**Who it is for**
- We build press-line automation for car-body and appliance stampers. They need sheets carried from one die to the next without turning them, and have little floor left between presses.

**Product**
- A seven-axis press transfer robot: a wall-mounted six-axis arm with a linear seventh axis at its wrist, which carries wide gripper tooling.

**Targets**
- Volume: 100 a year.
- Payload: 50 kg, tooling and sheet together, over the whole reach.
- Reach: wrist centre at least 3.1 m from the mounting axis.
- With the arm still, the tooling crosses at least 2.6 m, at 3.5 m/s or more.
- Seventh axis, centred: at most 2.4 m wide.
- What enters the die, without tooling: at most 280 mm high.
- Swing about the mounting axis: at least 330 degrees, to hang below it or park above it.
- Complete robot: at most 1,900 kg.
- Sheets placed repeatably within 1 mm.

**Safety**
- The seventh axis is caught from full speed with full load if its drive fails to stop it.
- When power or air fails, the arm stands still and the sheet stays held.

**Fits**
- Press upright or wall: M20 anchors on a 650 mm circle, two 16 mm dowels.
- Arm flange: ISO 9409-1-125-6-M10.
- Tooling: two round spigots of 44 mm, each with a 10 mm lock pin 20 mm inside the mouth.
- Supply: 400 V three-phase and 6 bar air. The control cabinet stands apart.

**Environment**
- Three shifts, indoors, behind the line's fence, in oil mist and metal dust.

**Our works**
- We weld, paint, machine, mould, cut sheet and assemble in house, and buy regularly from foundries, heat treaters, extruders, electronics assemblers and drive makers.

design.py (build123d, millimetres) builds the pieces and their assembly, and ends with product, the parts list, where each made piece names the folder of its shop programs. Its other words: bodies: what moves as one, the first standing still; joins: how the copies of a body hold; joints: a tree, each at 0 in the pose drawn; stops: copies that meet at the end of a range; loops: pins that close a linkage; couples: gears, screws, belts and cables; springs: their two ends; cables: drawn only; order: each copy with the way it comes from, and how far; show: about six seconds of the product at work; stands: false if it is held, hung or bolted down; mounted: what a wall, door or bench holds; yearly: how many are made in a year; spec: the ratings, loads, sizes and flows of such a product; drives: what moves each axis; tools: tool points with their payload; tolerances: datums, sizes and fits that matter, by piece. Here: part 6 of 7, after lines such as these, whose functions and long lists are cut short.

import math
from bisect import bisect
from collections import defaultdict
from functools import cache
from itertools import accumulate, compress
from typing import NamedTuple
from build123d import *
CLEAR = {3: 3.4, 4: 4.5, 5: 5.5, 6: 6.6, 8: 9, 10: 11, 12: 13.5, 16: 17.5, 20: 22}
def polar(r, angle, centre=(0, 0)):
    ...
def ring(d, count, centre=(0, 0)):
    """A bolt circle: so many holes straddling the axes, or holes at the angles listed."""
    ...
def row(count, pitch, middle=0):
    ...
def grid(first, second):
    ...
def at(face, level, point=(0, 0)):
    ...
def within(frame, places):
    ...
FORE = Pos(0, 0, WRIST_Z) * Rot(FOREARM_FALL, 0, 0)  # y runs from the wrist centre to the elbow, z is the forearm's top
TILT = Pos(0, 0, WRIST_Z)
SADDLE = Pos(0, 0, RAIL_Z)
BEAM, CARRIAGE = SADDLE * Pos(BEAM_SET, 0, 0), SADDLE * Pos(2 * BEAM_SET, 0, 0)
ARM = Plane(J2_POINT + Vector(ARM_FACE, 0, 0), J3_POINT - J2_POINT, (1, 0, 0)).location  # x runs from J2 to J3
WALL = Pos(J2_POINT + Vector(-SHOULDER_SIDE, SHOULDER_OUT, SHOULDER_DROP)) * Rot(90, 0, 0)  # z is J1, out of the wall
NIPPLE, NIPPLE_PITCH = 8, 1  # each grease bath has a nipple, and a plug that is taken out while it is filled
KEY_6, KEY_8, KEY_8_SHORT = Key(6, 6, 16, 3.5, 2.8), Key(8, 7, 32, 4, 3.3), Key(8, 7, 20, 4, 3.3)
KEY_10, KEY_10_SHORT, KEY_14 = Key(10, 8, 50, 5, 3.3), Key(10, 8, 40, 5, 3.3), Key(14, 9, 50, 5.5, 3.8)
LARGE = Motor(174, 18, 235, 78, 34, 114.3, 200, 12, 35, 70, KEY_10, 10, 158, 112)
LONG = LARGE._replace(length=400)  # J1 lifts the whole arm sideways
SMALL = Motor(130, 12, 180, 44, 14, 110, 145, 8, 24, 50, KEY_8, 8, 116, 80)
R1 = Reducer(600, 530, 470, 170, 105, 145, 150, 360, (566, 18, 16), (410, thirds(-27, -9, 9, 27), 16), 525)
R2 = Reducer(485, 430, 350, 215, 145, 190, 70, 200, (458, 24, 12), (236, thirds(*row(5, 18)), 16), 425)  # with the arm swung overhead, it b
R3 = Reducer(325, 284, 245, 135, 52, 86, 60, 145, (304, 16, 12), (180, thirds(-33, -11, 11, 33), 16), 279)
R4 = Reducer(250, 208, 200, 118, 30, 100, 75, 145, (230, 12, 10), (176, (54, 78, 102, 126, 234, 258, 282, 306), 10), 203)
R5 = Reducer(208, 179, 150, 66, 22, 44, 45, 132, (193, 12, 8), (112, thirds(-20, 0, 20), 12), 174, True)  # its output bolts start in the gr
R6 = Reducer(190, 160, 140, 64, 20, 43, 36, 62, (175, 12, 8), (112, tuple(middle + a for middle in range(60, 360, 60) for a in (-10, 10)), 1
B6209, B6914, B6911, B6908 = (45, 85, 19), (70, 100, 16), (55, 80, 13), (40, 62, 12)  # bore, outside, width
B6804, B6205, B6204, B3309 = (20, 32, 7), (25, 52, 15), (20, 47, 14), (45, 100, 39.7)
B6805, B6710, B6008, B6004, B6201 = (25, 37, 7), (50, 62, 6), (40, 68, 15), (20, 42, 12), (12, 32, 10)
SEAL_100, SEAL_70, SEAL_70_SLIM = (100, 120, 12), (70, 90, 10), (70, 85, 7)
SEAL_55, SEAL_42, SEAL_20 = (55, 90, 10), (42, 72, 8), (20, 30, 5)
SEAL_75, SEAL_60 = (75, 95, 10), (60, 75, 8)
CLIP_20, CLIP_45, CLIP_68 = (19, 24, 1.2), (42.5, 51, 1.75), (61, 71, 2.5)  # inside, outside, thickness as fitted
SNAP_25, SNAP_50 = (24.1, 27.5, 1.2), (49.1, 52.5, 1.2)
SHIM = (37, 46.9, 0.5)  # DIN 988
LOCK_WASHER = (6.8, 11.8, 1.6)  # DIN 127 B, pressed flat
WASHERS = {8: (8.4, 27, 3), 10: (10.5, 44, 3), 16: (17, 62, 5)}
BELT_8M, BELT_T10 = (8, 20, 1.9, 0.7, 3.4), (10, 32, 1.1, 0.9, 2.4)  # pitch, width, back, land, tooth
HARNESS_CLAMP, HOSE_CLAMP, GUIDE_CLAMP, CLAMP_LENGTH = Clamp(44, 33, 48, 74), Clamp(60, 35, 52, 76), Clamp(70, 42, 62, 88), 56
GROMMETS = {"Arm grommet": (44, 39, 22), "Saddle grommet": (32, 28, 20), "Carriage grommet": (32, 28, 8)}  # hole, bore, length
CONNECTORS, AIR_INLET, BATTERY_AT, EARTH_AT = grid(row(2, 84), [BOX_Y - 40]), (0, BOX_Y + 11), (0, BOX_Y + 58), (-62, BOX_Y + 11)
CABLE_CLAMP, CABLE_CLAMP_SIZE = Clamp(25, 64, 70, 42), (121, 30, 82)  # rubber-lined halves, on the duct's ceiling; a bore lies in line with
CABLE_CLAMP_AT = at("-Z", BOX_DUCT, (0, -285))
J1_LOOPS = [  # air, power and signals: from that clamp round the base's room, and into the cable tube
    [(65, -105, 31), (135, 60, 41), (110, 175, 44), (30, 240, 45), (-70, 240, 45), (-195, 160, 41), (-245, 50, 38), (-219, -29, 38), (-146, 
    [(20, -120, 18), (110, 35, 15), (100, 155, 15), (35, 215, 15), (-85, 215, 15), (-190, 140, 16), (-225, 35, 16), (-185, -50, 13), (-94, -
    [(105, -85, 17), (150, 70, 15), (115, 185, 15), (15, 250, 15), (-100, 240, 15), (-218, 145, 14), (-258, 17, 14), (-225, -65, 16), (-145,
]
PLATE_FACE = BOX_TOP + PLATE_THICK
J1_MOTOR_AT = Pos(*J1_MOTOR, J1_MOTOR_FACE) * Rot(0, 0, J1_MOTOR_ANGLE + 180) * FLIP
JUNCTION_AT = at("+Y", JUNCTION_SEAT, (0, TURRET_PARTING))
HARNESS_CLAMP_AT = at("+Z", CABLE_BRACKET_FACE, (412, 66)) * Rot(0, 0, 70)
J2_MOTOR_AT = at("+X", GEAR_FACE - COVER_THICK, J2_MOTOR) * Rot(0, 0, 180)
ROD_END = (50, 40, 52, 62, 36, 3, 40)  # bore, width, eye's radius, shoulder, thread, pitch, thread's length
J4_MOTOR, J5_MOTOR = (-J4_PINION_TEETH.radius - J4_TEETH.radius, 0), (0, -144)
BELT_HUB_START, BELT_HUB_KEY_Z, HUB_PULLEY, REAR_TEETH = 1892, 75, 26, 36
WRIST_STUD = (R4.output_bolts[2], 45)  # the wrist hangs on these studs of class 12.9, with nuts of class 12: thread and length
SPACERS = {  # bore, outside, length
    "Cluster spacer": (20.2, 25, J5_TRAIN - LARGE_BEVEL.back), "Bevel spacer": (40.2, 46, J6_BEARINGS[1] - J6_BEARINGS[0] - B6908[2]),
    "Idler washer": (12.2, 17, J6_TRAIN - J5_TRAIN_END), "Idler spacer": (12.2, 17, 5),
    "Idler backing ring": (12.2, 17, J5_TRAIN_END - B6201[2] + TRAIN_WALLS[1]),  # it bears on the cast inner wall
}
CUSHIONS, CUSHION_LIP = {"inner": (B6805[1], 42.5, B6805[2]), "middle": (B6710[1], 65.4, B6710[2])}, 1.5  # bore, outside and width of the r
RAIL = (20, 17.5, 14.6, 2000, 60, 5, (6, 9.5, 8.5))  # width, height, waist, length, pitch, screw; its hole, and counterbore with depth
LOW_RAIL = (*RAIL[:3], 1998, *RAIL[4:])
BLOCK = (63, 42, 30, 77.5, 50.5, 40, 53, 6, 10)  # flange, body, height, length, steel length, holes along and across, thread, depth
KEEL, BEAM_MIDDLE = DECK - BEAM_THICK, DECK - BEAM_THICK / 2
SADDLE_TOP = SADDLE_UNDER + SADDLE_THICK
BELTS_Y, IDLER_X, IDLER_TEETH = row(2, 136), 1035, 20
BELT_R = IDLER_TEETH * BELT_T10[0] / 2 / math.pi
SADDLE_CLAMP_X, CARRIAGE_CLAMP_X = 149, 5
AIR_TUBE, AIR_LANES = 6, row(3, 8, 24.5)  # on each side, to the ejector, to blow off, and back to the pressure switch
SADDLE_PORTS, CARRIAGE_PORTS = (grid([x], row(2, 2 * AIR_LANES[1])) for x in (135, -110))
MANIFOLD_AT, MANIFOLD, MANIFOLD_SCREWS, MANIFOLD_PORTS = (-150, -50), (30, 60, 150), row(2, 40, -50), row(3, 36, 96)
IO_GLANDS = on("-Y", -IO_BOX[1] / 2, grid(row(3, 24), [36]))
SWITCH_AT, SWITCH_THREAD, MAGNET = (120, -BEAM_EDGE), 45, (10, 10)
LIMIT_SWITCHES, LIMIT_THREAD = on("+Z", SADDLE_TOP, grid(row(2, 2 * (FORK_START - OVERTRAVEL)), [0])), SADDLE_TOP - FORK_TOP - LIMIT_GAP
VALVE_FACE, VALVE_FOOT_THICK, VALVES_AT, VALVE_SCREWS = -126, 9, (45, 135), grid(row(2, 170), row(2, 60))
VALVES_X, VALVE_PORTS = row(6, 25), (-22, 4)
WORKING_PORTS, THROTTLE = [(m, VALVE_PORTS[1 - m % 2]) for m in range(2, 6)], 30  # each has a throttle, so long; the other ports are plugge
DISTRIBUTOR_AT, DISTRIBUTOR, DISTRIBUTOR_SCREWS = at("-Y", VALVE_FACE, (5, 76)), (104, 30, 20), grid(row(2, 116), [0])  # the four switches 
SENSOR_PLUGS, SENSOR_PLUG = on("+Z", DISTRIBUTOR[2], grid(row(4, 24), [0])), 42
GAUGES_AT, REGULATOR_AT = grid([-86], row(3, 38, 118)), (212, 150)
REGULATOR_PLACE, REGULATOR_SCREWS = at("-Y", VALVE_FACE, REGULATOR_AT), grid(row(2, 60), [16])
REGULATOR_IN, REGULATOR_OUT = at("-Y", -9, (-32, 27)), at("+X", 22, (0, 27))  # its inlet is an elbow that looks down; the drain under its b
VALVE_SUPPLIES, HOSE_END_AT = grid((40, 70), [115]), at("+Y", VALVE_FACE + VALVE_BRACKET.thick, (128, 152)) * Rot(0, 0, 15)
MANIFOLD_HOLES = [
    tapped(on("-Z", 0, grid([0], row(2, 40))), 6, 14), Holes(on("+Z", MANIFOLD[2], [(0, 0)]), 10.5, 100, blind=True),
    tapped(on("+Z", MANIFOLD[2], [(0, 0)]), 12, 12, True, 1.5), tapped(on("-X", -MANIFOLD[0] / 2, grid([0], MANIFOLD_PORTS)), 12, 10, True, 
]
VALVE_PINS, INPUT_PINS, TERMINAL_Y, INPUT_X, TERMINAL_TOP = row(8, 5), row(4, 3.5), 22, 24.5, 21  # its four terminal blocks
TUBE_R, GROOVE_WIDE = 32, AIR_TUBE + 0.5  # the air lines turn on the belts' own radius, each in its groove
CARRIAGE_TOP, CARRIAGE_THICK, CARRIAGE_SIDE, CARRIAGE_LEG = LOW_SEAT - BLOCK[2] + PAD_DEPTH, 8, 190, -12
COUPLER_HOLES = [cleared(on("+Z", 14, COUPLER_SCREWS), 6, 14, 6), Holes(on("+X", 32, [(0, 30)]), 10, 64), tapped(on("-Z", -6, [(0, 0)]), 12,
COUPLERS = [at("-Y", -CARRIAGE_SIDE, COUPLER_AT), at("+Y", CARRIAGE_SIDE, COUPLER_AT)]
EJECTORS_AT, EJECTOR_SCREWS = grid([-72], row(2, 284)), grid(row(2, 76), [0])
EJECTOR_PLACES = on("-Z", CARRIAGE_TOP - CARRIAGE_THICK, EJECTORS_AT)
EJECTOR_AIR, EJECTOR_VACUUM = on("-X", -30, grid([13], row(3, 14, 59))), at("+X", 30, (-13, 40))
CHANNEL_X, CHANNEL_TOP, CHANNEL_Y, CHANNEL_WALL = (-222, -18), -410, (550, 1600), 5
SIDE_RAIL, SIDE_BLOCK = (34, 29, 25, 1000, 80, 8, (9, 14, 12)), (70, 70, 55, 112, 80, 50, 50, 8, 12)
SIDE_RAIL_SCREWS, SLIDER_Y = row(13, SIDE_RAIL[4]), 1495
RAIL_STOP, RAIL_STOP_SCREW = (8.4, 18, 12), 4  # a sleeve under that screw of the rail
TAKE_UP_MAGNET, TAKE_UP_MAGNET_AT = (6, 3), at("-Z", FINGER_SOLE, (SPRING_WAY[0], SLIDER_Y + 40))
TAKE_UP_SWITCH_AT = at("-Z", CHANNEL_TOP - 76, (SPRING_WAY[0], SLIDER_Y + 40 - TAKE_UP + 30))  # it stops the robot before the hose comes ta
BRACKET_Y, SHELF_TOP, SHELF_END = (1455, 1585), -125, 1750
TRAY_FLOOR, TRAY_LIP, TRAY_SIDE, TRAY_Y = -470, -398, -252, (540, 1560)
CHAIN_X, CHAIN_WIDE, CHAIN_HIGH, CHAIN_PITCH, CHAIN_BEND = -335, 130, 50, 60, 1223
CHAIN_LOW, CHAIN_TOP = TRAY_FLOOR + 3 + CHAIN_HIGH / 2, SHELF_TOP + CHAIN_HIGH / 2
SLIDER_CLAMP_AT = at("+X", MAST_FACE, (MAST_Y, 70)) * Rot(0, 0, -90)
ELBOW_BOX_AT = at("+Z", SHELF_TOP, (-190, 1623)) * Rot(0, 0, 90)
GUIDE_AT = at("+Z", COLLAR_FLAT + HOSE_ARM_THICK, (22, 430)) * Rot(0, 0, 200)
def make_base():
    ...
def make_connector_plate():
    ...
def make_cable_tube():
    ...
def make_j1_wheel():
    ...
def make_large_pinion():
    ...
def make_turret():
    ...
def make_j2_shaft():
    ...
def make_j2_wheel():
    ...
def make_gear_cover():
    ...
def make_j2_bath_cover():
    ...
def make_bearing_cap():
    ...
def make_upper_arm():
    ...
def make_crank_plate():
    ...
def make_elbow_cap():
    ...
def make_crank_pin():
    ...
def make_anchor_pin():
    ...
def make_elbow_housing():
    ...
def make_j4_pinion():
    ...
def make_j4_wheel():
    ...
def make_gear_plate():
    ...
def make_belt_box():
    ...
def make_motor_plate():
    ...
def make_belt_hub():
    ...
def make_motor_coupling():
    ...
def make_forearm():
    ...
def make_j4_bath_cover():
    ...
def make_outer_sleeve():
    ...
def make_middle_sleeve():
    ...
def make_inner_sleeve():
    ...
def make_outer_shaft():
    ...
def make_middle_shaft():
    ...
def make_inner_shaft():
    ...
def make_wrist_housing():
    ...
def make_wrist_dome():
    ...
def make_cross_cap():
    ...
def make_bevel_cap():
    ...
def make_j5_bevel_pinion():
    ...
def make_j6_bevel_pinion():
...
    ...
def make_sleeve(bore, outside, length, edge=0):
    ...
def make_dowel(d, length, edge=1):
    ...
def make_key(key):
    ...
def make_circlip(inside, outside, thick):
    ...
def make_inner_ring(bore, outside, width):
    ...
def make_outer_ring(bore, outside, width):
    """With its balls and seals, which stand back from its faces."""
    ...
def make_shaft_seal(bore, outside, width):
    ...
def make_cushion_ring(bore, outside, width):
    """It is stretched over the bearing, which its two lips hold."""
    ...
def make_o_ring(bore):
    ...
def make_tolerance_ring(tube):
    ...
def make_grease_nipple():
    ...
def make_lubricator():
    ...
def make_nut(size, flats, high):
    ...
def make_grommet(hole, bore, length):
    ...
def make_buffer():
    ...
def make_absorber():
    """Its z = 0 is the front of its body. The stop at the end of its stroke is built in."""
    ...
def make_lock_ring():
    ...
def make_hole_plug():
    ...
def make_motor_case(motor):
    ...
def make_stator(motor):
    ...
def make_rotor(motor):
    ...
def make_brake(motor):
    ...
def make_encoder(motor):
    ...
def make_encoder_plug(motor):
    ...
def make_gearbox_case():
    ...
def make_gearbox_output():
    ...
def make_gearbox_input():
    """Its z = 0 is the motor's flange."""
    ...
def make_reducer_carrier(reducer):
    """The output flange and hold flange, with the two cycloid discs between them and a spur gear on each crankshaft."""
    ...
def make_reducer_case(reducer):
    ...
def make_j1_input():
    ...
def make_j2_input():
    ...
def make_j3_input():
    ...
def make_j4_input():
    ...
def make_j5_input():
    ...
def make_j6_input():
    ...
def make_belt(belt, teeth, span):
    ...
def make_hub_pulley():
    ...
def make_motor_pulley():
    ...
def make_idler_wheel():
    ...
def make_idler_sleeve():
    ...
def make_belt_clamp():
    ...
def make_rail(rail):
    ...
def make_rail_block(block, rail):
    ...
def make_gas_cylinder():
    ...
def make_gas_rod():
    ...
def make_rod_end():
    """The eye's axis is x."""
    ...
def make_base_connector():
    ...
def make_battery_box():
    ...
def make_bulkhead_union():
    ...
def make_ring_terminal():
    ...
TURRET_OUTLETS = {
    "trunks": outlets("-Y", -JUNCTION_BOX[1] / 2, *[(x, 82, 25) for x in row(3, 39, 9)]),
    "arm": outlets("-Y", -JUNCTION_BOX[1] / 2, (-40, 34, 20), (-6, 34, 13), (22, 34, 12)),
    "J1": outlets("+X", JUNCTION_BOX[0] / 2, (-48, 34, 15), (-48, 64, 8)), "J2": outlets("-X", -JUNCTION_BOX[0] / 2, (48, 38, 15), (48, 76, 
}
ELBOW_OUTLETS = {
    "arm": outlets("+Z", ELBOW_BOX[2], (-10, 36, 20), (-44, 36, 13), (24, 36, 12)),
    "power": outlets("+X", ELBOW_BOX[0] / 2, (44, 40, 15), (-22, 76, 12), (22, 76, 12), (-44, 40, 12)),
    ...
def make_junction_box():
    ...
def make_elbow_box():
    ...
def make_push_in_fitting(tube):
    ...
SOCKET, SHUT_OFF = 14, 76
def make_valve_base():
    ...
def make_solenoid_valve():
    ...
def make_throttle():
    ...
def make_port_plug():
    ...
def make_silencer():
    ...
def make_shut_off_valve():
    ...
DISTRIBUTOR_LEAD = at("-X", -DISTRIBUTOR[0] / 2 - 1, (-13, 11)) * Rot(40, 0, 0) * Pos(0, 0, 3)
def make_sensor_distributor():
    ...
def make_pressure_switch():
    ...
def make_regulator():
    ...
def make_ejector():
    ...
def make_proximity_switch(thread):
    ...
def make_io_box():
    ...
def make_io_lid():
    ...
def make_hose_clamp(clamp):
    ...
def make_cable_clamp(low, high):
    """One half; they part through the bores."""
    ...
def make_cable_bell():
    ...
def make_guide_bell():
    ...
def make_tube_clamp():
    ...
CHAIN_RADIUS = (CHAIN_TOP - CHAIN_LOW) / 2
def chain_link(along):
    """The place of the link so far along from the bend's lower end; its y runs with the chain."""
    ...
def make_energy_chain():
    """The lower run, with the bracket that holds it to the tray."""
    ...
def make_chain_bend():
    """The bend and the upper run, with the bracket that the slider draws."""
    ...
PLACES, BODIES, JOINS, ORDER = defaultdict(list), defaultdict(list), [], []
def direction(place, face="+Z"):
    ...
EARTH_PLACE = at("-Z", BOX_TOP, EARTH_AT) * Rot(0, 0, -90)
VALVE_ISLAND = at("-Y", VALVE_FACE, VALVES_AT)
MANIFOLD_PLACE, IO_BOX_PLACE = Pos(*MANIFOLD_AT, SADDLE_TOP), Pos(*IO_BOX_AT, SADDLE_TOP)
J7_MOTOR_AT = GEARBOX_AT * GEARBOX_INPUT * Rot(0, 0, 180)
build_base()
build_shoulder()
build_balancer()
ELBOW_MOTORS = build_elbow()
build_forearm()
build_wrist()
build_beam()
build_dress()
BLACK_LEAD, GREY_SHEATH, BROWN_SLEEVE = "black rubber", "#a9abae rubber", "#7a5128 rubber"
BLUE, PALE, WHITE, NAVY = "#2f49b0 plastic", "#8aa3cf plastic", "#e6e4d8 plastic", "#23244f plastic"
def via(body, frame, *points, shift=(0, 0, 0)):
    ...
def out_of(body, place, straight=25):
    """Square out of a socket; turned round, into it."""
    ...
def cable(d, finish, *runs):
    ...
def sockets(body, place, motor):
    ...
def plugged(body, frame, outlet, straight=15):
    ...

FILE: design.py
def lay_j1_lines():
    """Power and signals run in PUR robot cables for 180 degrees of torsion a metre each way, and the air hose in a PUR sleeve of the same rating.

    Only the clamp in the base and the glands of the turret's box hold them. Between these they lie loose, greased and untied,
    so that the loop in the base, the tube and the arch share J1's turn
    """
    inlets = [(*AIR_INLET, PLATE_FACE - 26, 63), *[(x, y, PLATE_FACE - 18, 77) for x, y in CONNECTORS]]  # and the radius of the bend behind each
    for (x, y, z, r), loop, side, (u, v), gland in zip(inlets, J1_LOOPS, (-1, 0, 1), ring(34, (210, 90, 330)), TURRET_OUTLETS["trunks"]):
        fixed = via("base", WALL, (x, y, z), *[(x, *point) for point in ring(2 * r, (180, 205, 230, 255, 274, 276), (y + r, z - 1))])
        free = [*via("base", WALL * CABLE_CLAMP_AT, *[(x, -end, CABLE_CLAMP.centre) for end in row(2, CABLE_CLAMP_SIZE[1])]), *via("base", WALL, *loop),
                *via("turret", WALL, (u, v, 470), (40 + 26 * side, 50, 590), (68 + 26 * side, 160, 625), (74 + 26 * side, 320, 630), (40 + 30 * side, 435, 575)),
                *plugged("turret", WALL * JUNCTION_AT, gland, 10)[::-1]]
        if (x, y) == AIR_INLET:
            cable(12, BLACK_LEAD, fixed, free)
            cable(CABLE_CLAMP.bore, GREY_SHEATH, free)
        else:
            cable(CABLE_CLAMP.bore, GREY_SHEATH, fixed, free)


def lay_arm_harness():
    box, elbow_box = WALL * JUNCTION_AT, FORE * ELBOW_BOX_AT
    power, signal = (WALL * at("-Z", PLATE_FACE - 18, (x + math.copysign(19, x), y)) for x, y in CONNECTORS)
    cable(4, "#7fae2a plastic", out_of("base", WALL * EARTH_PLACE * at("+X", 26.5, (0, 3.4)), 8), via("base", WALL, (-62, -336, 84), (-62, -356, 62), (-61, -410, 58)), out_of("base", power, 12)[::-1])
    cable(4, BLACK_LEAD, out_of("base", WALL * at("-Z", PLATE_FACE - 12, BATTERY_AT), 8), via("base", WALL, (30, -340, 72), (60, -365, 60), (61, -410, 58)), out_of("base", signal, 12)[::-1])
    for k, (plug, socket) in enumerate(zip(TURRET_OUTLETS["J1"], sockets("turret", WALL * J1_MOTOR_AT, LONG))):
        cable(plug[1], BLACK_LEAD, plugged("turret", box, plug),
              via("turret", WALL, (165, 365, 468), (150, 280, 520), (160, 180, 600 + 30 * k), (205, 90, 730 + 90 * k), (238 - 12 * k, 5, 805 + 120 * k), shift=(14 * k, 0, 10 * k)), socket)
    for k, (plug, socket) in enumerate(zip(TURRET_OUTLETS["J2"], sockets("turret", WALL * J2_MOTOR_AT, LARGE))):
        cable(plug[1], BLACK_LEAD, plugged("turret", box, plug),
              via("turret", WALL, (-200, 340, 315), (-320, 150, 305), (-372, -60, 330), (-402, -180, 400), (-385, -330, 350), (-470, -470, 340), (-560 - 100 * k, -489, 390), shift=(0, 0, -16 * k)), socket)
    for (u, v), start, end in zip(((-9, 0), (10, 7), (10, -7)), TURRET_OUTLETS["arm"], ELBOW_OUTLETS["arm"]):
        cable(start[1], BLACK_LEAD, plugged("turret", box, start, 10),
              via("turret", WALL, (15, 335, 560), (110, 205, 545), (270, 118, 495), shift=(0.7 * u, 0.7 * u, v)),
              via("turret", WALL * HARNESS_CLAMP_AT, (0, 30, HARNESS_CLAMP.centre), (0, -30, HARNESS_CLAMP.centre), shift=(u, 0, v)),
              via("turret", WALL, (515, -30, 540), (505, -160, 740), (410, -230, 1010), (320, -340, 1170), shift=(u, v, 0)),  # J2's slack
              via("upper arm", ARM, (430, -340, 52), (335, -215, 48), (330, -143, 48), (332, -115, 48), (375, -50, 50), (450, -25, 50), (690, -20, 50), (770, -45, 52), (799, -88, 52), (800, -112, 52),
                  (812, -200, 52), shift=(v, 0, u)),
              via("elbow", FORE, (180, 2050, -20), (120, 1990, 130), (-50, 1990, 170), (-200, 1950, 130), (-295, 1860, 100), (-285, 1740, 125), (-240, 1650, 105), shift=(0, v, u)),
              plugged("elbow", elbow_box, end)[::-1])
    ways = {"J3": [(-245, 1820, -80), (-270, 1890, -100), (-290, 1930, -170)], "J4": [(-180, 1795, -15), (-200, 1850, 90), (-185, 1915, 145), (-150, 2010, 185)],
            "J5": [(-220, 1830, -55), (-250, 1960, -100), (-215, 2110, -140)], "J6": [(-135, 1800, -40), (-115, 1830, 110), (-75, 1910, 215), (-20, 2055, 215)]}
    for (axis, way), *plugs in zip(ways.items(), ELBOW_OUTLETS["power"], ELBOW_OUTLETS["encoders"]):
        for k, (plug, socket) in enumerate(zip(plugs, sockets("elbow", FORE * ELBOW_MOTORS[axis], LARGE if axis == "J3" else SMALL))):
            over = [(way[0][0], 1750, 50)] * k
            cable(plug[1], BLACK_LEAD, plugged("elbow", elbow_box, plug), via("elbow", FORE, *over, *way[k:], shift=(-14 * k, 10 * k, 14 * k)), socket)
    cable(4, BLACK_LEAD, plugged("elbow", elbow_box, ELBOW_OUTLETS["switch"][0], 8),
          via("elbow", FORE, (-120, 1450, -120), (-70, 1420, -300), (-14, 1400, -395), (-10, 1380, -465), (-45, 1330, -498), (-100, 1200, -505), (-130, 1090, -550)),
          out_of("elbow", FORE * TAKE_UP_SWITCH_AT * Pos(0, 0, 30), 10)[::-1])


TOOL_LINES = list(zip([*ring(22, range(-135, 180, 90)), *ring(40, (180, 0))], (21, 7, -7, -21, 35, -35)))  # each line's place in the sleeve, and in the chain

def lay_tool_lines():
    """From the elbow's box through the chain to the clamp on the slider's mast, and on in a sleeve past the wrist.

    The sleeve slides in its guide tube on the forearm. As J4, J5 and J6 wind it round the wrist, it gives up its sag and then draws the slider forward; the spring draws it back.
    """
    bend_points = [chain_link(k * math.pi * CHAIN_RADIUS / 4).position for k in range(5)]
    tube = guide_path()
    end, box = SADDLE * HOSE_END_AT * Pos(0, 0, HOSE_CLAMP.centre), SADDLE * IO_BOX_PLACE
    held = FORE * SLIDER_CLAMP_AT * Pos(0, 0, HOSE_CLAMP.centre)
    sleeve = [*via("slider", held, (0, 28, 0), (0, -28, 0)), *via("slider", FORE, (-180, 1170, 5)),
              *via("elbow", FORE, (-212, 960, -85), (-232, 790, -62), (-205, 672, 38), *[tube @ (k / 4) for k in range(5)], (GUIDE_AT * Pos(0, 30, GUIDE_CLAMP.centre)).position),
              *via("wrist", FORE, (48, 220, 138)), *via("tilting body", FORE, (58, 20, 84), (62, -125, 110)),
              *via("tilting body", TILT, (80, -208, -130)), *via("flange", SADDLE, (138, -144, 320)), *via("flange", end, (0, -30, 0), (0, 28, 0))]

    def from_elbow(k):
        (u, v), lane = TOOL_LINES[k]
        outlet = plugged("elbow", FORE * ELBOW_BOX_AT, ELBOW_OUTLETS["tool"][k], 6)
        x, _, z = (ELBOW_BOX_AT * ELBOW_OUTLETS["tool"][k][0]).position
        inside = []
        for (_, before), (body, point), (_, after) in zip([sleeve[0], *sleeve], sleeve, [*sleeve[1:], sleeve[-1]]):
            up = (after - before).cross(Vector(1, 0, 0)).normalized()
            inside.append((body, point + up.cross(after - before).normalized() * u + up * v))
        return [*outlet, *via("elbow", FORE, (x, 1456, z - 48), (x - 10, 1475, z - 125)),
                *via("elbow", FORE, (-265, 1570, -255), (-320, 1640, -335), (CHAIN_X, 1620, -420), *[(CHAIN_X, y, CHAIN_LOW) for y in (SLIDER_Y + 40, SLIDER_Y - 30, CHAIN_BEND + 30)], shift=(-lane, 0, 0)),
                *via("slider", FORE, *bend_points, *[(CHAIN_X, y, CHAIN_TOP) for y in (CHAIN_BEND + 30, SHELF_END - 30, SHELF_END)],
                     (-365, 1830, -60), (-372, 1810, 20), (-350, 1700, 5), (-330, 1600, -20), (-290, 1620, 50), (-235, 1680, 165), (-165, 1650, 205), shift=(-lane, 0, 0)),
                *via("slider", FORE, (-158, 1540, 125), shift=(u, 0, v)), *inside, ("flange", inside[-1][1] + direction(end, "+Y") * 10)]

    def port(place):
        return out_of("flange", SADDLE * place * Pos(0, 0, 23), 12)

    def valve(k, y):
        return out_of("flange", SADDLE * VALVE_ISLAND * Pos(VALVES_X[k], y, 60 + SOCKET + THROTTLE), 12)

    def from_board(k, x, y):
        """From a terminal out through a gland."""
        return [*via("flange", box, (x, y, TERMINAL_TOP), (x, y, TERMINAL_TOP + 6)), *via("flange", box * IO_GLANDS[k], (0, 0, -10), (0, 0, 16), (0, 0, 26))]

    cable(HOSE_CLAMP.bore, BROWN_SLEEVE, sleeve)
    ports = within(MANIFOLD_PLACE, MANIFOLD_HOLES[3].places)
    for d, finish, k, socket in zip((12, 7), (WHITE, BLUE), (0, 1), sockets("flange", SADDLE * J7_MOTOR_AT, SMALL)):
        cable(d, finish, from_elbow(1 - k), via("flange", SADDLE, (125, -40, 75), (110, 60, 110), (110, 230, 130), (100, 400, 120), (30, 560 + 60 * k, 110), shift=(-14 * k, 0, 0)), socket)
    spare = [(x, 40 + 3.5 * k, z) for k in range(22) for x, z in [polar(44 - 6 * (k // 6 % 2), 180 - 60 * k, (262 + k, 250 - k))]]  # the signal lead's spare length is tied in a coil
    cable(8, BLUE, from_elbow(3), via("flange", SADDLE, (165, -60, 85), (215, 10, 160), *spare, (310, 110, 190), (240, 50, 100)), from_board(2, VALVE_PINS[-1], TERMINAL_Y)[::-1])
    cable(4, BLUE, from_board(2, INPUT_X, INPUT_PINS[0])[:-1])
    inlet, outlet = (out_of("flange", SADDLE * REGULATOR_PLACE * socket * Pos(0, 0, SOCKET), 10) for socket in (REGULATOR_IN, REGULATOR_OUT))
    cable(12, BLUE, from_elbow(2), via("flange", SADDLE, (121, -92, 90), (131, -101, 64), (153, -121, 55), (173, -143, 68), (180, -153, 97)), inlet[::-1])
    cable(12, WHITE, outlet, via("flange", SADDLE, (305, -100, 185), (270, 60, 255), (150, 150, 280), (-40, 130, 295), (-135, 10, 310)),
          out_of("flange", SADDLE * MANIFOLD_PLACE * Pos(0, 0, MANIFOLD[2] + SHUT_OFF), 8)[::-1])
    round_stand = [(92, -86, 98), (65, -96, 76), (0, -104, 74), (-70, -88, 74), (-115, -20, 80), (-160, 2, 104)]
    for k, (way, switch) in enumerate(zip((round_stand, [(138, -72, 86), (162, -48, 84), (186, -20, 100)]), LIMIT_SWITCHES)):
        cable(4, BLACK_LEAD, from_elbow(4 + k), via("flange", SADDLE, *way), out_of("flange", SADDLE * switch * Pos(0, 0, 30), 10)[::-1])
    for k, finish in enumerate((WHITE, BLUE)):
        out = 16 * (1 - k)
        cable(12, finish, port(ports[k + 1]), via("flange", SADDLE, (-262 - out, -40, 195 - 2 * out), (-285 - out, 0, 235), (-180, 60, 275 + out), (-40, 150, 270 + out), (90, 110, 190 + out), (100 + out, -10, 150)),
              out_of("flange", SADDLE * at("+Y", VALVE_FACE + SOCKET, VALVE_SUPPLIES[k]), 15)[::-1])
    gauges = [out_of("flange", SADDLE * at("+Y", VALVE_FACE + 22, spot), 6)[::-1] for spot in GAUGES_AT]
    cable(AIR_TUBE, PALE, port(ports[0]), via("flange", SADDLE, (-280, -58, 130), (-300, -95, 130), (-240, -108, 110), (-135, -92, GAUGES_AT[0][1]), (-100, -80, GAUGES_AT[0][1])), gauges[0])
    plugs = [out_of("flange", SADDLE * DISTRIBUTOR_AT * place * Pos(0, 0, SENSOR_PLUG), 8)[::-1] for place in SENSOR_PLUGS]
    for k, (x, z) in enumerate(GAUGES_AT):
        cable(4, BLACK_LEAD, out_of("flange", SADDLE * at("-X", x - 15, (VALVE_FACE - 14, z)), 8),
              via("flange", SADDLE, (-130, -162, z), (-98, -200 - 8 * k, z - 6 * k), (-58 + 18 * k, -222 - 14 * k, 78 + 10 * k)), plugs[k])
        cable(3, BLACK_LEAD, from_board(0, -INPUT_X, INPUT_PINS[k])[:-1])
    cable(6, BLACK_LEAD, out_of("flange", SADDLE * DISTRIBUTOR_AT * DISTRIBUTOR_LEAD, 4),
          via("flange", SADDLE, (-95, -138, 52), (-126, -100, 56), (-112, -30, 72), (-104, 30, 84), (-65, 100, 80), (30, 112, 80), (110, 72, 72)), from_board(0, -INPUT_X, INPUT_PINS[-1])[::-1])
    cable(9, BLACK_LEAD, from_board(1, VALVE_PINS[0], -TERMINAL_Y), via("flange", SADDLE, (215, 50, 90), (320, 0, 150), (285, -90, 110), (200, -195, 70), (150, -170, 110)), out_of("flange", SADDLE * VALVE_ISLAND * at("+X", 78, (-10, 17)), 10)[::-1])
    cable(4, BLACK_LEAD, out_of("flange", SADDLE * Pos(*SWITCH_AT, SADDLE_TOP + 30), 6), via("flange", SADDLE, (100, -258, 88), (58, -240, 80)), plugs[-1])

    # The air lines follow the belts round the beam's end to the carriage, so that their length never changes. They are drawn to 15 N between their two clamps.
    for k, ((_, y), (u, v), (w, _)) in enumerate(zip(EJECTORS_AT, SADDLE_PORTS, CARRIAGE_PORTS)):
        side, ejector, r = math.copysign(1, y), CARRIAGE * EJECTOR_PLACES[k], TUBE_R
        for n, lane in enumerate(side * lane for lane in AIR_LANES):
            if n < 2:
                m = 2 + 2 * k + n
                start = valve(m, VALVE_PORTS[1 - n]) + via("flange", SADDLE, (VALVES_X[m] + 65, -310, 88), (165, -395 + 9 * m, 52 + 6 * n), (285 - 8 * m, -270, 50 + 8 * n), (275 - 8 * m, -140, 48), (190 - 8 * m, -80, 70))
            else:
                z = GAUGES_AT[1 + k][1]
                start = gauges[1 + k][::-1] + via("flange", SADDLE, (-100, -80, z), (-135, -92, z), (-250, -112, z + 18), (-305, -85, z + 30), (-280, 20, z + 40), (-130, 125, 150), (20, 135, 120), (120, 70, 110))
            cable(AIR_TUBE, (NAVY, BLACK_LEAD, PALE)[n], start,
                  via("flange", SADDLE, (u, lane - (12 if n < 2 else -12), 80), (u - 3, lane, 45), (u - 3, lane, 20), *[(u + a, lane, BEAM_MIDDLE + r) for a in (22, 40, 90)]),
                  via("beam", BEAM, *[(IDLER_X + a, lane, BEAM_MIDDLE + b) for a, b in ((-25, r), *ring(2 * r, range(90, -91, -45)), (-25, -r))]),
                  via("carriage", CARRIAGE, *[(w + a, lane, BEAM_MIDDLE - r) for a in (340, 40, 22)], (w - 2, lane, CARRIAGE_TOP - 5), (w - 6, lane, CARRIAGE_TOP - 21)),
                  via("carriage", CARRIAGE, (w - 45, y * 0.3, -141 - 14 * n), (-265 + 20 * n, y * 0.65, -156 - 14 * n), (-200, y - 13, -144 - 14 * n)),
                  out_of("carriage", ejector * EJECTOR_AIR[n] * Pos(0, 0, SOCKET), 20)[::-1])
        cable(12, NAVY, out_of("carriage", ejector * EJECTOR_VACUUM * Pos(0, 0, SOCKET), 8), via("carriage", CARRIAGE, (18, y * 0.85, -128), (28, y * 0.55, -143), (56, y * 0.7, -163)),
              out_of("carriage", CARRIAGE * COUPLERS[k] * COUPLER_HOLES[-1].places[0] * Pos(0, 0, 23), 12)[::-1])


def lay_belt_cords():
    for y, side in grid(BELTS_Y, (1, -1)):
        top, bottom = BEAM_MIDDLE + BELT_R, BEAM_MIDDLE - BELT_R
        cable(0.6, "steel", via("flange", SADDLE, *[(SADDLE_CLAMP_X + side * x, y, top) for x in (0, 40)]),
              via("beam", BEAM, *[(side * (IDLER_X + u), y, BEAM_MIDDLE + v) for u, v in ((-5, BELT_R), *ring(2 * BELT_R, range(90, -91, -45)), (-5, -BELT_R))]),
              via("carriage", CARRIAGE, *[(CARRIAGE_CLAMP_X + side * x, y, bottom) for x in (40, 0)]))


lay_j1_lines()
lay_arm_harness()
lay_tool_lines()
lay_belt_cords()

if __name__ == "__main__":
    assembly = Compound(children=[
        *[place * make_base() for place in PLACES["Base"]],  # Base
        *[place * make_cable_tube() for place in PLACES["Cable tube"]],  # Cable tube
        *[place * make_cable_bell() for place in PLACES["Cable bell"]],  # Cable bell
        *[place * make_cable_clamp(0, CABLE_CLAMP.centre) for place in PLACES["Cable clamp"]],  # Cable clamp
        *[place * make_cable_clamp(CABLE_CLAMP.centre, CABLE_CLAMP_SIZE[2]) for place in PLACES["Cable clamp cap"]],  # Cable clamp cap
        *[place * make_set_screw(NIPPLE, 8) for place in PLACES["Screw plug"]],  # Screw plug
        *[place * make_connector_plate() for place in PLACES["Connector plate"]],  # Connector plate
        *[place * make_bulkhead_union() for place in PLACES["Bulkhead union"]],  # Bulkhead union
        *[place * make_nut(20, 30, 10) for place in PLACES["Nut M20x1.5"]],  # Nut M20x1.5
        *[place * make_ring_terminal() for place in PLACES["Earth terminal"]],  # Earth terminal
        *[place * make_sleeve(*LOCK_WASHER) for place in PLACES["Lock washer"]],  # Lock washer
        *[place * make_nut(6, 10, 5.2) for place in PLACES["Nut M6"]],  # Nut M6
        *[place * make_base_connector() for place in PLACES["Base connector"]],  # Base connector
        *[place * make_battery_box() for place in PLACES["Battery box"]],  # Battery box
        *[place * make_reducer_case(R1) for place in PLACES["J1 reducer case"]],  # J1 reducer case
        *[place * make_reducer_carrier(R1) for place in PLACES["J1 reducer carrier"]],  # J1 reducer carrier
        *[place * make_j1_input() for place in PLACES["J1 reducer input"]],  # J1 reducer input
        *[place * make_o_ring(360) for place in PLACES["O-ring 360x3"]],  # O-ring 360x3
        *[place * make_o_ring(525) for place in PLACES["O-ring 525x3"]],  # O-ring 525x3
        *[place * make_j1_wheel() for place in PLACES["J1 wheel"]],  # J1 wheel
        *[place * make_turret() for place in PLACES["Turret"]],  # Turret
        *[place * make_shaft_seal(*SEAL_100) for place in PLACES["Shaft seal 100x120x12"]],  # Shaft seal 100x120x12
        *[place * make_shaft_seal(*SEAL_75) for place in PLACES["Shaft seal 75x95x10"]],  # Shaft seal 75x95x10
        *[place * make_shaft_seal(*SEAL_70) for place in PLACES["Shaft seal 70x90x10"]],  # Shaft seal 70x90x10
        *[place * make_shaft_seal(*SEAL_70_SLIM) for place in PLACES["Shaft seal 70x85x7"]],  # Shaft seal 70x85x7
        *[place * make_shaft_seal(*SEAL_60) for place in PLACES["Shaft seal 60x75x8"]],  # Shaft seal 60x75x8
        *[place * make_shaft_seal(*SEAL_55) for place in PLACES["Shaft seal 55x90x10"]],  # Shaft seal 55x90x10
        *[place * make_shaft_seal(*SEAL_42) for place in PLACES["Shaft seal 42x72x8"]],  # Shaft seal 42x72x8
        *[place * make_shaft_seal(*SEAL_20) for place in PLACES["Shaft seal 20x30x5"]],  # Shaft seal 20x30x5
        *[place * make_motor_case(LONG) for place in PLACES["Long motor case"]],  # Long motor case
        *[place * make_stator(LONG) for place in PLACES["Long motor stator"]],  # Long motor stator
        *[place * make_brake(LONG) for place in PLACES["Long motor brake"]],  # Long motor brake
        *[place * make_encoder(LONG) for place in PLACES["Long motor encoder"]],  # Long motor encoder
        *[place * make_encoder_plug(LONG) for place in PLACES["Long motor plug"]],  # Long motor plug
        *[place * make_rotor(LONG) for place in PLACES["Long motor rotor"]],  # Long motor rotor
        *[place * make_motor_case(LARGE) for place in PLACES["Large motor case"]],  # Large motor case
        *[place * make_stator(LARGE) for place in PLACES["Large motor stator"]],  # Large motor stator
        *[place * make_brake(LARGE) for place in PLACES["Large motor brake"]],  # Large motor brake
        *[place * make_encoder(LARGE) for place in PLACES["Large motor encoder"]],  # Large motor encoder
        *[place * make_encoder_plug(LARGE) for place in PLACES["Large motor plug"]],  # Large motor plug
        *[place * make_rotor(LARGE) for place in PLACES["Large motor rotor"]],  # Large motor rotor
        *[place * make_o_ring(122) for place in PLACES["O-ring 122x3"]],  # O-ring 122x3
        *[place * make_key(KEY_10) for place in PLACES["Key 10x8x50"]],  # Key 10x8x50
        *[place * make_large_pinion() for place in PLACES["Large pinion"]],  # Large pinion
        *[place * make_sleeve(*WASHERS[10]) for place in PLACES["Washer M10"]],  # Washer M10
        *[place * make_grease_nipple() for place in PLACES["Grease nipple"]],  # Grease nipple
        *[place * make_junction_box() for place in PLACES["Junction box"]],  # Junction box
        *[place * make_elbow_box() for place in PLACES["Elbow box"]],  # Elbow box
        *[place * make_cable_bracket() for place in PLACES["Cable bracket"]],  # Cable bracket
        *[place * make_hose_clamp(HARNESS_CLAMP) for place in PLACES["Harness clamp"]],  # Harness clamp
        *[place * make_hose_clamp(HOSE_CLAMP) for place in PLACES["Hose clamp"]],  # Hose clamp
        *[place * make_hose_clamp(GUIDE_CLAMP) for place in PLACES["Hose guide"]],  # Hose guide
        *[place * make_guide_bell() for place in PLACES["Guide bell"]],  # Guide bell
        *[place * make_inner_ring(*B6209) for place in PLACES["Bearing 6209 inner ring"]],  # Bearing 6209 inner ring
        *[place * make_outer_ring(*B6209) for place in PLACES["Bearing 6209 outer ring"]],  # Bearing 6209 outer ring
        *[place * make_j2_shaft() for place in PLACES["J2 shaft"]],  # J2 shaft
        *[place * make_key(KEY_14) for place in PLACES["Key 14x9x50"]],  # Key 14x9x50
        *[place * make_j2_wheel() for place in PLACES["J2 wheel"]],  # J2 wheel
        *[place * make_gear_cover() for place in PLACES["Gear cover"]],  # Gear cover
        *[place * make_bearing_cap() for place in PLACES["Bearing cap"]],  # Bearing cap
        *[place * make_reducer_case(R2) for place in PLACES["J2 reducer case"]],  # J2 reducer case
        *[place * make_reducer_carrier(R2) for place in PLACES["J2 reducer carrier"]],  # J2 reducer carrier
        *[place * make_j2_input() for place in PLACES["J2 reducer input"]],  # J2 reducer input
        *[place * make_o_ring(200) for place in PLACES["O-ring 200x3"]],  # O-ring 200x3
        *[place * make_j2_bath_cover() for place in PLACES["J2 bath cover"]],  # J2 bath cover
        *[place * make_o_ring(425) for place in PLACES["O-ring 425x3"]],  # O-ring 425x3
        *[place * make_upper_arm() for place in PLACES["Upper arm"]],  # Upper arm
        *[place * make_crank_plate() for place in PLACES["Crank plate"]],  # Crank plate
        *[place * make_grommet(*GROMMETS["Arm grommet"]) for place in PLACES["Arm grommet"]],  # Arm grommet
        *[place * make_anchor_pin() for place in PLACES["Anchor pin"]],  # Anchor pin
        *[place * make_crank_pin() for place in PLACES["Crank pin"]],  # Crank pin
        *[place * make_gas_rod() for place in PLACES["Gas spring rod"]],  # Gas spring rod
        *[place * make_gas_cylinder() for place in PLACES["Gas spring cylinder"]],  # Gas spring cylinder
        *[place * make_rod_end() for place in PLACES["Rod end"]],  # Rod end
        *[place * make_sleeve(ROD_END[0], 70, ROD_END[1], 1) for place in PLACES["Rod end ring"]],  # Rod end ring
        *[place * make_sleeve(*WASHERS[16]) for place in PLACES["Washer M16"]],  # Washer M16
        *[place * make_elbow_housing() for place in PLACES["Elbow housing"]],  # Elbow housing
        *[place * make_inner_ring(*B6914) for place in PLACES["Bearing 6914 inner ring"]],  # Bearing 6914 inner ring
        *[place * make_outer_ring(*B6914) for place in PLACES["Bearing 6914 outer ring"]],  # Bearing 6914 outer ring
        *[place * make_j4_wheel() for place in PLACES["J4 wheel"]],  # J4 wheel
        *[place * make_gear_plate() for place in PLACES["Gear plate"]],  # Gear plate
        *[place * make_inner_ring(*B6911) for place in PLACES["Bearing 6911 inner ring"]],  # Bearing 6911 inner ring
        *[place * make_outer_ring(*B6911) for place in PLACES["Bearing 6911 outer ring"]],  # Bearing 6911 outer ring
        *[place * make_belt_hub() for place in PLACES["Belt hub"]],  # Belt hub
        *[place * make_key(KEY_8_SHORT) for place in PLACES["Key 8x7x20"]],  # Key 8x7x20
        *[place * make_hub_pulley() for place in PLACES["Hub pulley"]],  # Hub pulley
        *[place * make_belt_box() for place in PLACES["Belt box"]],  # Belt box
        *[place * make_motor_case(SMALL) for place in PLACES["Small motor case"]],  # Small motor case
        *[place * make_stator(SMALL) for place in PLACES["Small motor stator"]],  # Small motor stator
        *[place * make_brake(SMALL) for place in PLACES["Small motor brake"]],  # Small motor brake
        *[place * make_encoder(SMALL) for place in PLACES["Small motor encoder"]],  # Small motor encoder
        *[place * make_encoder_plug(SMALL) for place in PLACES["Small motor plug"]],  # Small motor plug
        *[place * make_rotor(SMALL) for place in PLACES["Small motor rotor"]],  # Small motor rotor
        *[place * make_o_ring(118) for place in PLACES["O-ring 118x3"]],  # O-ring 118x3
        *[place * make_key(KEY_8) for place in PLACES["Key 8x7x32"]],  # Key 8x7x32
        *[place * make_j4_pinion() for place in PLACES["J4 pinion"]],  # J4 pinion
        *[place * make_sleeve(*WASHERS[8]) for place in PLACES["Washer M8"]],  # Washer M8
        *[place * make_motor_pulley() for place in PLACES["Motor pulley"]],  # Motor pulley
        *[place * make_motor_plate() for place in PLACES["Motor plate"]],  # Motor plate
        *[place * make_belt(BELT_8M, REAR_TEETH, -J5_MOTOR[1]) for place in PLACES["Rear belt"]],  # Rear belt
        *[place * make_motor_coupling() for place in PLACES["Motor coupling"]],  # Motor coupling
        *[place * make_set_screw(5, 6) for place in PLACES["Set screw M5x6"]],  # Set screw M5x6
        *[place * make_reducer_case(R3) for place in PLACES["J3 reducer case"]],  # J3 reducer case
        *[place * make_reducer_carrier(R3) for place in PLACES["J3 reducer carrier"]],  # J3 reducer carrier
        *[place * make_j3_input() for place in PLACES["J3 reducer input"]],  # J3 reducer input
        *[place * make_o_ring(145) for place in PLACES["O-ring 145x3"]],  # O-ring 145x3
        *[place * make_o_ring(279) for place in PLACES["O-ring 279x3"]],  # O-ring 279x3
        *[place * make_elbow_cap() for place in PLACES["Elbow cap"]],  # Elbow cap
        *[place * make_forearm() for place in PLACES["Forearm"]],  # Forearm
        *[place * make_inner_shaft() for place in PLACES["Inner shaft"]],  # Inner shaft
        *[place * make_inner_sleeve() for place in PLACES["Inner sleeve"]],  # Inner sleeve
        *[place * make_inner_ring(*B6805) for place in PLACES["Bearing 6805 inner ring"]],  # Bearing 6805 inner ring
        *[place * make_outer_ring(*B6805) for place in PLACES["Bearing 6805 outer ring"]],  # Bearing 6805 outer ring
        *[place * make_middle_shaft() for place in PLACES["Middle shaft"]],  # Middle shaft
        *[place * make_middle_sleeve() for place in PLACES["Middle sleeve"]],  # Middle sleeve
        *[place * make_inner_ring(*B6710) for place in PLACES["Bearing 6710 inner ring"]],  # Bearing 6710 inner ring
        *[place * make_outer_ring(*B6710) for place in PLACES["Bearing 6710 outer ring"]],  # Bearing 6710 outer ring
        *[place * make_outer_shaft() for place in PLACES["Outer shaft"]],  # Outer shaft
        *[place * make_outer_sleeve() for place in PLACES["Outer sleeve"]],  # Outer sleeve
        *[place * make_circlip(*SNAP_25) for place in PLACES["Snap ring 25"]],  # Snap ring 25
        *[place * make_circlip(*SNAP_50) for place in PLACES["Snap ring 50"]],  # Snap ring 50
        *[place * make_tolerance_ring("inner") for place in PLACES["Tolerance ring 25"]],  # Tolerance ring 25
        *[place * make_tolerance_ring("middle") for place in PLACES["Tolerance ring 50"]],  # Tolerance ring 50
        *[place * make_cushion_ring(*CUSHIONS["inner"]) for place in PLACES["Cushion ring 6805"]],  # Cushion ring 6805
        *[place * make_cushion_ring(*CUSHIONS["middle"]) for place in PLACES["Cushion ring 6710"]],  # Cushion ring 6710
        *[place * make_j4_bath_cover() for place in PLACES["J4 bath cover"]],  # J4 bath cover
        *[place * make_o_ring(203) for place in PLACES["O-ring 203x3"]],  # O-ring 203x3
        *[place * make_reducer_case(R4) for place in PLACES["J4 reducer case"]],  # J4 reducer case
        *[place * make_reducer_carrier(R4) for place in PLACES["J4 reducer carrier"]],  # J4 reducer carrier
        *[place * make_j4_input() for place in PLACES["J4 reducer input"]],  # J4 reducer input
        *[place * make_wrist_housing() for place in PLACES["Wrist housing"]],  # Wrist housing
        *[place * make_tilting_body() for place in PLACES["Tilting body"]],  # Tilting body
        *[place * make_reducer_case(R6) for place in PLACES["J6 reducer case"]],  # J6 reducer case
        *[place * make_reducer_carrier(R6) for place in PLACES["J6 reducer carrier"]],  # J6 reducer carrier
        *[place * make_j6_input() for place in PLACES["J6 reducer input"]],  # J6 reducer input
        *[place * make_o_ring(62) for place in PLACES["O-ring 62x3"]],  # O-ring 62x3
        *[place * make_o_ring(174) for place in PLACES["O-ring 174x3"]],  # O-ring 174x3
        *[place * make_o_ring(155) for place in PLACES["O-ring 155x3"]],  # O-ring 155x3
        *[place * make_j6_bevel_gear() for place in PLACES["J6 bevel gear"]],  # J6 bevel gear
        *[place * make_key(KEY_6) for place in PLACES["Key 6x6x16"]],  # Key 6x6x16
        *[place * make_tool_flange() for place in PLACES["Tool flange"]],  # Tool flange
        *[place * make_dowel(6, 16, 0.6) for place in PLACES["Dowel 6x16"]],  # Dowel 6x16

        *[place * make_dowel(8, 20, 0.8) for place in PLACES["Dowel 8x20"]],  # Dowel 8x20
        *[place * make_dowel(10, 26) for place in PLACES["Dowel 10x26"]],  # Dowel 10x26
        *[place * make_dowel(12, 40, 1.2) for place in PLACES["Dowel 12x40"]],  # Dowel 12x40
        *[place * make_reducer_case(R5) for place in PLACES["J5 reducer case"]],  # J5 reducer case
        *[place * make_reducer_carrier(R5) for place in PLACES["J5 reducer carrier"]],  # J5 reducer carrier
        *[place * make_j5_input() for place in PLACES["J5 reducer input"]],  # J5 reducer input
        *[place * make_o_ring(132) for place in PLACES["O-ring 132x3"]],  # O-ring 132x3
        *[place * make_j5_bevel_pinion() for place in PLACES["J5 bevel pinion"]],  # J5 bevel pinion
        *[place * make_inner_ring(*B3309) for place in PLACES["Bearing 3309 inner ring"]],  # Bearing 3309 inner ring
        *[place * make_outer_ring(*B3309) for place in PLACES["Bearing 3309 outer ring"]],  # Bearing 3309 outer ring
        *[place * make_circlip(*CLIP_45) for place in PLACES["Circlip 45"]],  # Circlip 45
        *[place * make_inner_ring(*B6804) for place in PLACES["Bearing 6804 inner ring"]],  # Bearing 6804 inner ring
        *[place * make_outer_ring(*B6804) for place in PLACES["Bearing 6804 outer ring"]],  # Bearing 6804 outer ring
        *[place * make_j6_bevel_pinion() for place in PLACES["J6 bevel pinion"]],  # J6 bevel pinion
        *[place * make_circlip(*CLIP_20) for place in PLACES["Circlip 20"]],  # Circlip 20
        *[place * make_sleeve(*SHIM) for place in PLACES["Shim ring"]],  # Shim ring
        *[place * make_wrist_dome() for place in PLACES["Wrist dome"]],  # Wrist dome
        *[place * make_cross_cap() for place in PLACES["Cross cap"]],  # Cross cap
        *[place * make_bevel_cap() for place in PLACES["Bevel cap"]],  # Bevel cap
        *[place * make_cross_shaft() for place in PLACES["Cross shaft"]],  # Cross shaft
        *[place * make_bend_shaft() for place in PLACES["Bend shaft"]],  # Bend shaft
        *[place * make_cross_bevel() for place in PLACES["Cross bevel"]],  # Cross bevel
        *[place * make_cluster_gear() for place in PLACES["Cluster gear"]],  # Cluster gear
        *[place * make_cross_pinion() for place in PLACES["Cross pinion"]],  # Cross pinion
        *[place * make_wrist_idler() for place in PLACES["Wrist idler"]],  # Wrist idler
        *[place * make_j5_wheel() for place in PLACES["J5 wheel"]],  # J5 wheel
        *[place * make_bend_wheel() for place in PLACES["Bend wheel"]],  # Bend wheel
        *[place * make_inner_ring(*B6004) for place in PLACES["Bearing 6004 inner ring"]],  # Bearing 6004 inner ring
        *[place * make_outer_ring(*B6004) for place in PLACES["Bearing 6004 outer ring"]],  # Bearing 6004 outer ring
        *[place * make_inner_ring(*B6008) for place in PLACES["Bearing 6008 inner ring"]],  # Bearing 6008 inner ring
        *[place * make_outer_ring(*B6008) for place in PLACES["Bearing 6008 outer ring"]],  # Bearing 6008 outer ring
        *[place * make_inner_ring(*B6201) for place in PLACES["Bearing 6201 inner ring"]],  # Bearing 6201 inner ring
        *[place * make_outer_ring(*B6201) for place in PLACES["Bearing 6201 outer ring"]],  # Bearing 6201 outer ring
        *[place * make_inner_ring(*B6204) for place in PLACES["Bearing 6204 inner ring"]],  # Bearing 6204 inner ring
        *[place * make_outer_ring(*B6204) for place in PLACES["Bearing 6204 outer ring"]],  # Bearing 6204 outer ring
        *[place * make_inner_ring(*B6908) for place in PLACES["Bearing 6908 inner ring"]],  # Bearing 6908 inner ring
        *[place * make_outer_ring(*B6908) for place in PLACES["Bearing 6908 outer ring"]],  # Bearing 6908 outer ring
        *[place * make_sleeve(*SPACERS["Cluster spacer"]) for place in PLACES["Cluster spacer"]],  # Cluster spacer
        *[place * make_sleeve(*SPACERS["Bevel spacer"]) for place in PLACES["Bevel spacer"]],  # Bevel spacer
        *[place * make_sleeve(*SPACERS["Idler washer"]) for place in PLACES["Idler washer"]],  # Idler washer
        *[place * make_sleeve(*SPACERS["Idler spacer"]) for place in PLACES["Idler spacer"]],  # Idler spacer
        *[place * make_sleeve(*SPACERS["Idler backing ring"]) for place in PLACES["Idler backing ring"]],  # Idler backing ring
        *[place * make_circlip(*CLIP_68) for place in PLACES["Circlip 68"]],  # Circlip 68
        *[place * make_dowel(12, 50, 1.2) for place in PLACES["Dowel 12x50"]],  # Dowel 12x50
        *[place * make_stud(*WRIST_STUD) for place in PLACES["Stud M10x45"]],  # Stud M10x45
        *[place * make_nut(10, 16, 8.4) for place in PLACES["Nut M10"]],  # Nut M10
        *[place * make_beam() for place in PLACES["Beam"]],  # Beam
        *[place * make_rail(RAIL) for place in PLACES["Top rail"]],  # Top rail
        *[place * make_rail(LOW_RAIL) for place in PLACES["Low rail"]],  # Low rail
        *[place * make_rack() for place in PLACES["Rack"]],  # Rack
        *[place * make_hole_plug() for place in PLACES["Deck plug"]],  # Deck plug
        *[place * make_dowel(*MAGNET, 0.2) for place in PLACES["Magnet"]],  # Magnet
        *[place * make_pulley_fork() for place in PLACES["Pulley fork"]],  # Pulley fork
        *[place * make_stop() for place in PLACES["Stop"]],  # Stop
        *[place * make_buffer() for place in PLACES["Buffer"]],  # Buffer
        *[place * make_striker() for place in PLACES["Striker"]],  # Striker
        *[place * make_end_plate() for place in PLACES["End plate"]],  # End plate
        *[place * make_absorber_holder() for place in PLACES["Absorber holder"]],  # Absorber holder
        *[place * make_absorber() for place in PLACES["Shock absorber"]],  # Shock absorber
        *[place * make_lock_ring() for place in PLACES["Lock ring"]],  # Lock ring
        *[place * make_tube_clamp() for place in PLACES["Tube clamp"]],  # Tube clamp
        *[place * make_axle() for place in PLACES["Axle"]],  # Axle
        *[place * make_idler_wheel() for place in PLACES["Idler wheel"]],  # Idler wheel
        *[place * make_idler_sleeve() for place in PLACES["Idler sleeve"]],  # Idler sleeve
        *[place * make_hose_roller() for place in PLACES["Hose roller"]],  # Hose roller
        *[place * make_belt(BELT_T10, IDLER_TEETH, 2 * IDLER_X) for place in PLACES["Carriage belt"]],  # Carriage belt
        *[place * make_belt_clamp() for place in PLACES["Belt clamp"]],  # Belt clamp
        *[place * make_belt_block() for place in PLACES["Belt block"]],  # Belt block
        *[place * make_saddle() for place in PLACES["Saddle"]],  # Saddle
        *[place * make_grommet(*GROMMETS["Saddle grommet"]) for place in PLACES["Saddle grommet"]],  # Saddle grommet
        *[place * make_stand() for place in PLACES["Stand"]],  # Stand
        *[place * make_manifold() for place in PLACES["Manifold"]],  # Manifold
        *[place * make_rail_block(BLOCK, RAIL) for place in PLACES["Rail block"]],  # Rail block
        *[place * make_mesh_shim() for place in PLACES["Mesh shim"]],  # Mesh shim
        *[place * make_drive_case() for place in PLACES["Drive case"]],  # Drive case
        *[place * make_carriage() for place in PLACES["Carriage"]],  # Carriage
        *[place * make_carriage_tie() for place in PLACES["Carriage tie"]],  # Carriage tie
        *[place * make_grommet(*GROMMETS["Carriage grommet"]) for place in PLACES["Carriage grommet"]],  # Carriage grommet
        *[place * make_ejector() for place in PLACES["Ejector"]],  # Ejector
        *[place * make_skirt() for place in PLACES["Skirt"]],  # Skirt
        *[place * make_end_cover() for place in PLACES["End cover"]],  # End cover
        *[place * make_tool_coupling() for place in PLACES["Tool coupling"]],  # Tool coupling
        *[place * make_push_in_fitting(12) for place in PLACES["Push-in fitting"]],  # Push-in fitting
        *[place * make_push_in_fitting(AIR_TUBE) for place in PLACES["Small push-in fitting"]],  # Small push-in fitting
        *[place * make_inner_ring(*B6205) for place in PLACES["Bearing 6205 inner ring"]],  # Bearing 6205 inner ring
        *[place * make_outer_ring(*B6205) for place in PLACES["Bearing 6205 outer ring"]],  # Bearing 6205 outer ring
        *[place * make_j7_wheel() for place in PLACES["J7 wheel"]],  # J7 wheel
        *[place * make_drive_lid() for place in PLACES["Drive lid"]],  # Drive lid
        *[place * make_pinion_cap() for place in PLACES["Pinion cap"]],  # Pinion cap
        *[place * make_lubricator() for place in PLACES["Lubricator"]],  # Lubricator
        *[place * make_gearbox_case() for place in PLACES["Gearbox case"]],  # Gearbox case
        *[place * make_gearbox_output() for place in PLACES["Gearbox output"]],  # Gearbox output
        *[place * make_gearbox_input() for place in PLACES["Gearbox input"]],  # Gearbox input
        *[place * make_key(KEY_10_SHORT) for place in PLACES["Key 10x8x40"]],  # Key 10x8x40
        *[place * make_j7_pinion() for place in PLACES["J7 pinion"]],  # J7 pinion
        *[place * make_valve_bracket() for place in PLACES["Valve bracket"]],  # Valve bracket
        *[place * make_solenoid_valve() for place in PLACES["Solenoid valve"]],  # Solenoid valve
        *[place * make_valve_base() for place in PLACES["Valve base"]],  # Valve base
        *[place * make_shut_off_valve() for place in PLACES["Shut-off valve"]],  # Shut-off valve
        *[place * make_silencer() for place in PLACES["Silencer"]],  # Silencer
        *[place * make_throttle() for place in PLACES["Throttle"]],  # Throttle
        *[place * make_port_plug() for place in PLACES["Port plug"]],  # Port plug
        *[place * make_sensor_distributor() for place in PLACES["Sensor distributor"]],  # Sensor distributor
        *[place * make_pressure_switch() for place in PLACES["Pressure switch"]],  # Pressure switch
        *[place * make_regulator() for place in PLACES["Regulator"]],  # Regulator
        *[place * make_proximity_switch(SWITCH_THREAD) for place in PLACES["Reference switch"]],  # Reference switch
        *[place * make_proximity_switch(LIMIT_THREAD) for place in PLACES["Overtravel switch"]],  # Overtravel switch
        *[place * make_io_box() for place in PLACES["Valve box"]],  # Valve box
        *[place * make_valve_board() for place in PLACES["Valve board"]],  # Valve board
        *[place * make_io_lid() for place in PLACES["Valve box lid"]],  # Valve box lid
        *[place * make_adapter() for place in PLACES["Adapter"]],  # Adapter
        *[place * make_channel() for place in PLACES["Channel"]],  # Channel
        *[place * make_channel_end() for place in PLACES["Channel end"]],  # Channel end
        *[place * make_rail(SIDE_RAIL) for place in PLACES["Side rail"]],  # Side rail
        *[place * make_rail_block(SIDE_BLOCK, SIDE_RAIL) for place in PLACES["Side block"]],  # Side block
        *[place * make_sleeve(CLEAR[6], 12, CHANNEL_X[0] - TRAY_SIDE) for place in PLACES["Tray spacer"]],  # Tray spacer
        *[place * make_tray() for place in PLACES["Tray"]],  # Tray
        *[place * make_slider() for place in PLACES["Slider"]],  # Slider
        *[place * make_spring_finger() for place in PLACES["Spring finger"]],  # Spring finger
        *[place * make_slider_spring() for place in PLACES["Slider spring"]],  # Slider spring
        *[place * make_sleeve(*RAIL_STOP) for place in PLACES["Rail stop"]],  # Rail stop
        *[place * make_slider_mast() for place in PLACES["Slider mast"]],  # Slider mast
        *[place * make_chain_arm() for place in PLACES["Chain arm"]],  # Chain arm
        *[place * make_proximity_switch(SWITCH_THREAD) for place in PLACES["Take-up switch"]],  # Take-up switch
        *[place * make_dowel(*TAKE_UP_MAGNET, 0.2) for place in PLACES["Small magnet"]],  # Small magnet
        *[place * make_channel_bracket() for place in PLACES["Channel bracket"]],  # Channel bracket
        *[place * make_energy_chain() for place in PLACES["Energy chain"]],  # Energy chain
        *[place * make_chain_bend() for place in PLACES["Chain bend"]],  # Chain bend
        *[place * make_collar_half() for place in PLACES["Collar half"]],  # Collar half
        *[place * make_hose_arm() for place in PLACES["Hose arm"]],  # Hose arm
        *[place * make_guide_tube() for place in PLACES["Guide tube"]],  # Guide tube
        *[place * make_neck_guard() for place in PLACES["Neck guard"]],  # Neck guard
        *[place * make_wrist_guard() for place in PLACES["Wrist guard"]],  # Wrist guard
        *[place * make_screw(3, 6) for place in PLACES["Screw M3x6"]],  # Screw M3x6
        *[place * make_screw(3, 10) for place in PLACES["Screw M3x10"]],  # Screw M3x10
        *[place * make_screw(4, 10) for place in PLACES["Screw M4x10"]],  # Screw M4x10
        *[place * make_screw(4, 12) for place in PLACES["Screw M4x12"]],  # Screw M4x12
        *[place * make_screw(4, 16) for place in PLACES["Screw M4x16"]],  # Screw M4x16
        *[place * make_screw(4, 25) for place in PLACES["Screw M4x25"]],  # Screw M4x25
        *[place * make_screw(5, 16) for place in PLACES["Screw M5x16"]],  # Screw M5x16
        *[place * make_screw(5, 12) for place in PLACES["Screw M5x12"]],  # Screw M5x12
        *[place * make_screw(5, 14) for place in PLACES["Screw M5x14"]],  # Screw M5x14
        *[place * make_screw(5, 20) for place in PLACES["Screw M5x20"]],  # Screw M5x20
        *[place * make_screw(5, 25) for place in PLACES["Screw M5x25"]],  # Screw M5x25
        *[place * make_screw(5, 35) for place in PLACES["Screw M5x35"]],  # Screw M5x35
        *[place * make_screw(5, 40) for place in PLACES["Screw M5x40"]],  # Screw M5x40
        *[place * make_screw(6, 14) for place in PLACES["Screw M6x14"]],  # Screw M6x14
        *[place * make_screw(6, 16) for place in PLACES["Screw M6x16"]],  # Screw M6x16
        *[place * make_screw(6, 20) for place in PLACES["Screw M6x20"]],  # Screw M6x20
        *[place * make_screw(6, 25) for place in PLACES["Screw M6x25"]],  # Screw M6x25
        *[place * make_screw(6, 30) for place in PLACES["Screw M6x30"]],  # Screw M6x30
        *[place * make_screw(6, 45) for place in PLACES["Screw M6x45"]],  # Screw M6x45
        *[place * make_screw(6, 55) for place in PLACES["Screw M6x55"]],  # Screw M6x55
        *[place * make_screw(6, 60) for place in PLACES["Screw M6x60"]],  # Screw M6x60
        *[place * make_screw(6, 70) for place in PLACES["Screw M6x70"]],  # Screw M6x70
        *[place * make_screw(6, 80) for place in PLACES["Screw M6x80"]],  # Screw M6x80
        *[place * make_screw(8, 16) for place in PLACES["Screw M8x16"]],  # Screw M8x16
        *[place * make_screw(8, 20) for place in PLACES["Screw M8x20"]],  # Screw M8x20
        *[place * make_screw(8, 25) for place in PLACES["Screw M8x25"]],  # Screw M8x25
        *[place * make_screw(8, 35) for place in PLACES["Screw M8x35"]],  # Screw M8x35
        *[place * make_screw(8, 45) for place in PLACES["Screw M8x45"]],  # Screw M8x45
        *[place * make_screw(8, 60) for place in PLACES["Screw M8x60"]],  # Screw M8x60
        *[place * make_screw(10, 20) for place in PLACES["Screw M10x20"]],  # Screw M10x20
        *[place * make_screw(10, 25) for place in PLACES["Screw M10x25"]],  # Screw M10x25
        *[place * make_screw(10, 30) for place in PLACES["Screw M10x30"]],  # Screw M10x30
        *[place * make_screw(10, 35) for place in PLACES["Screw M10x35"]],  # Screw M10x35
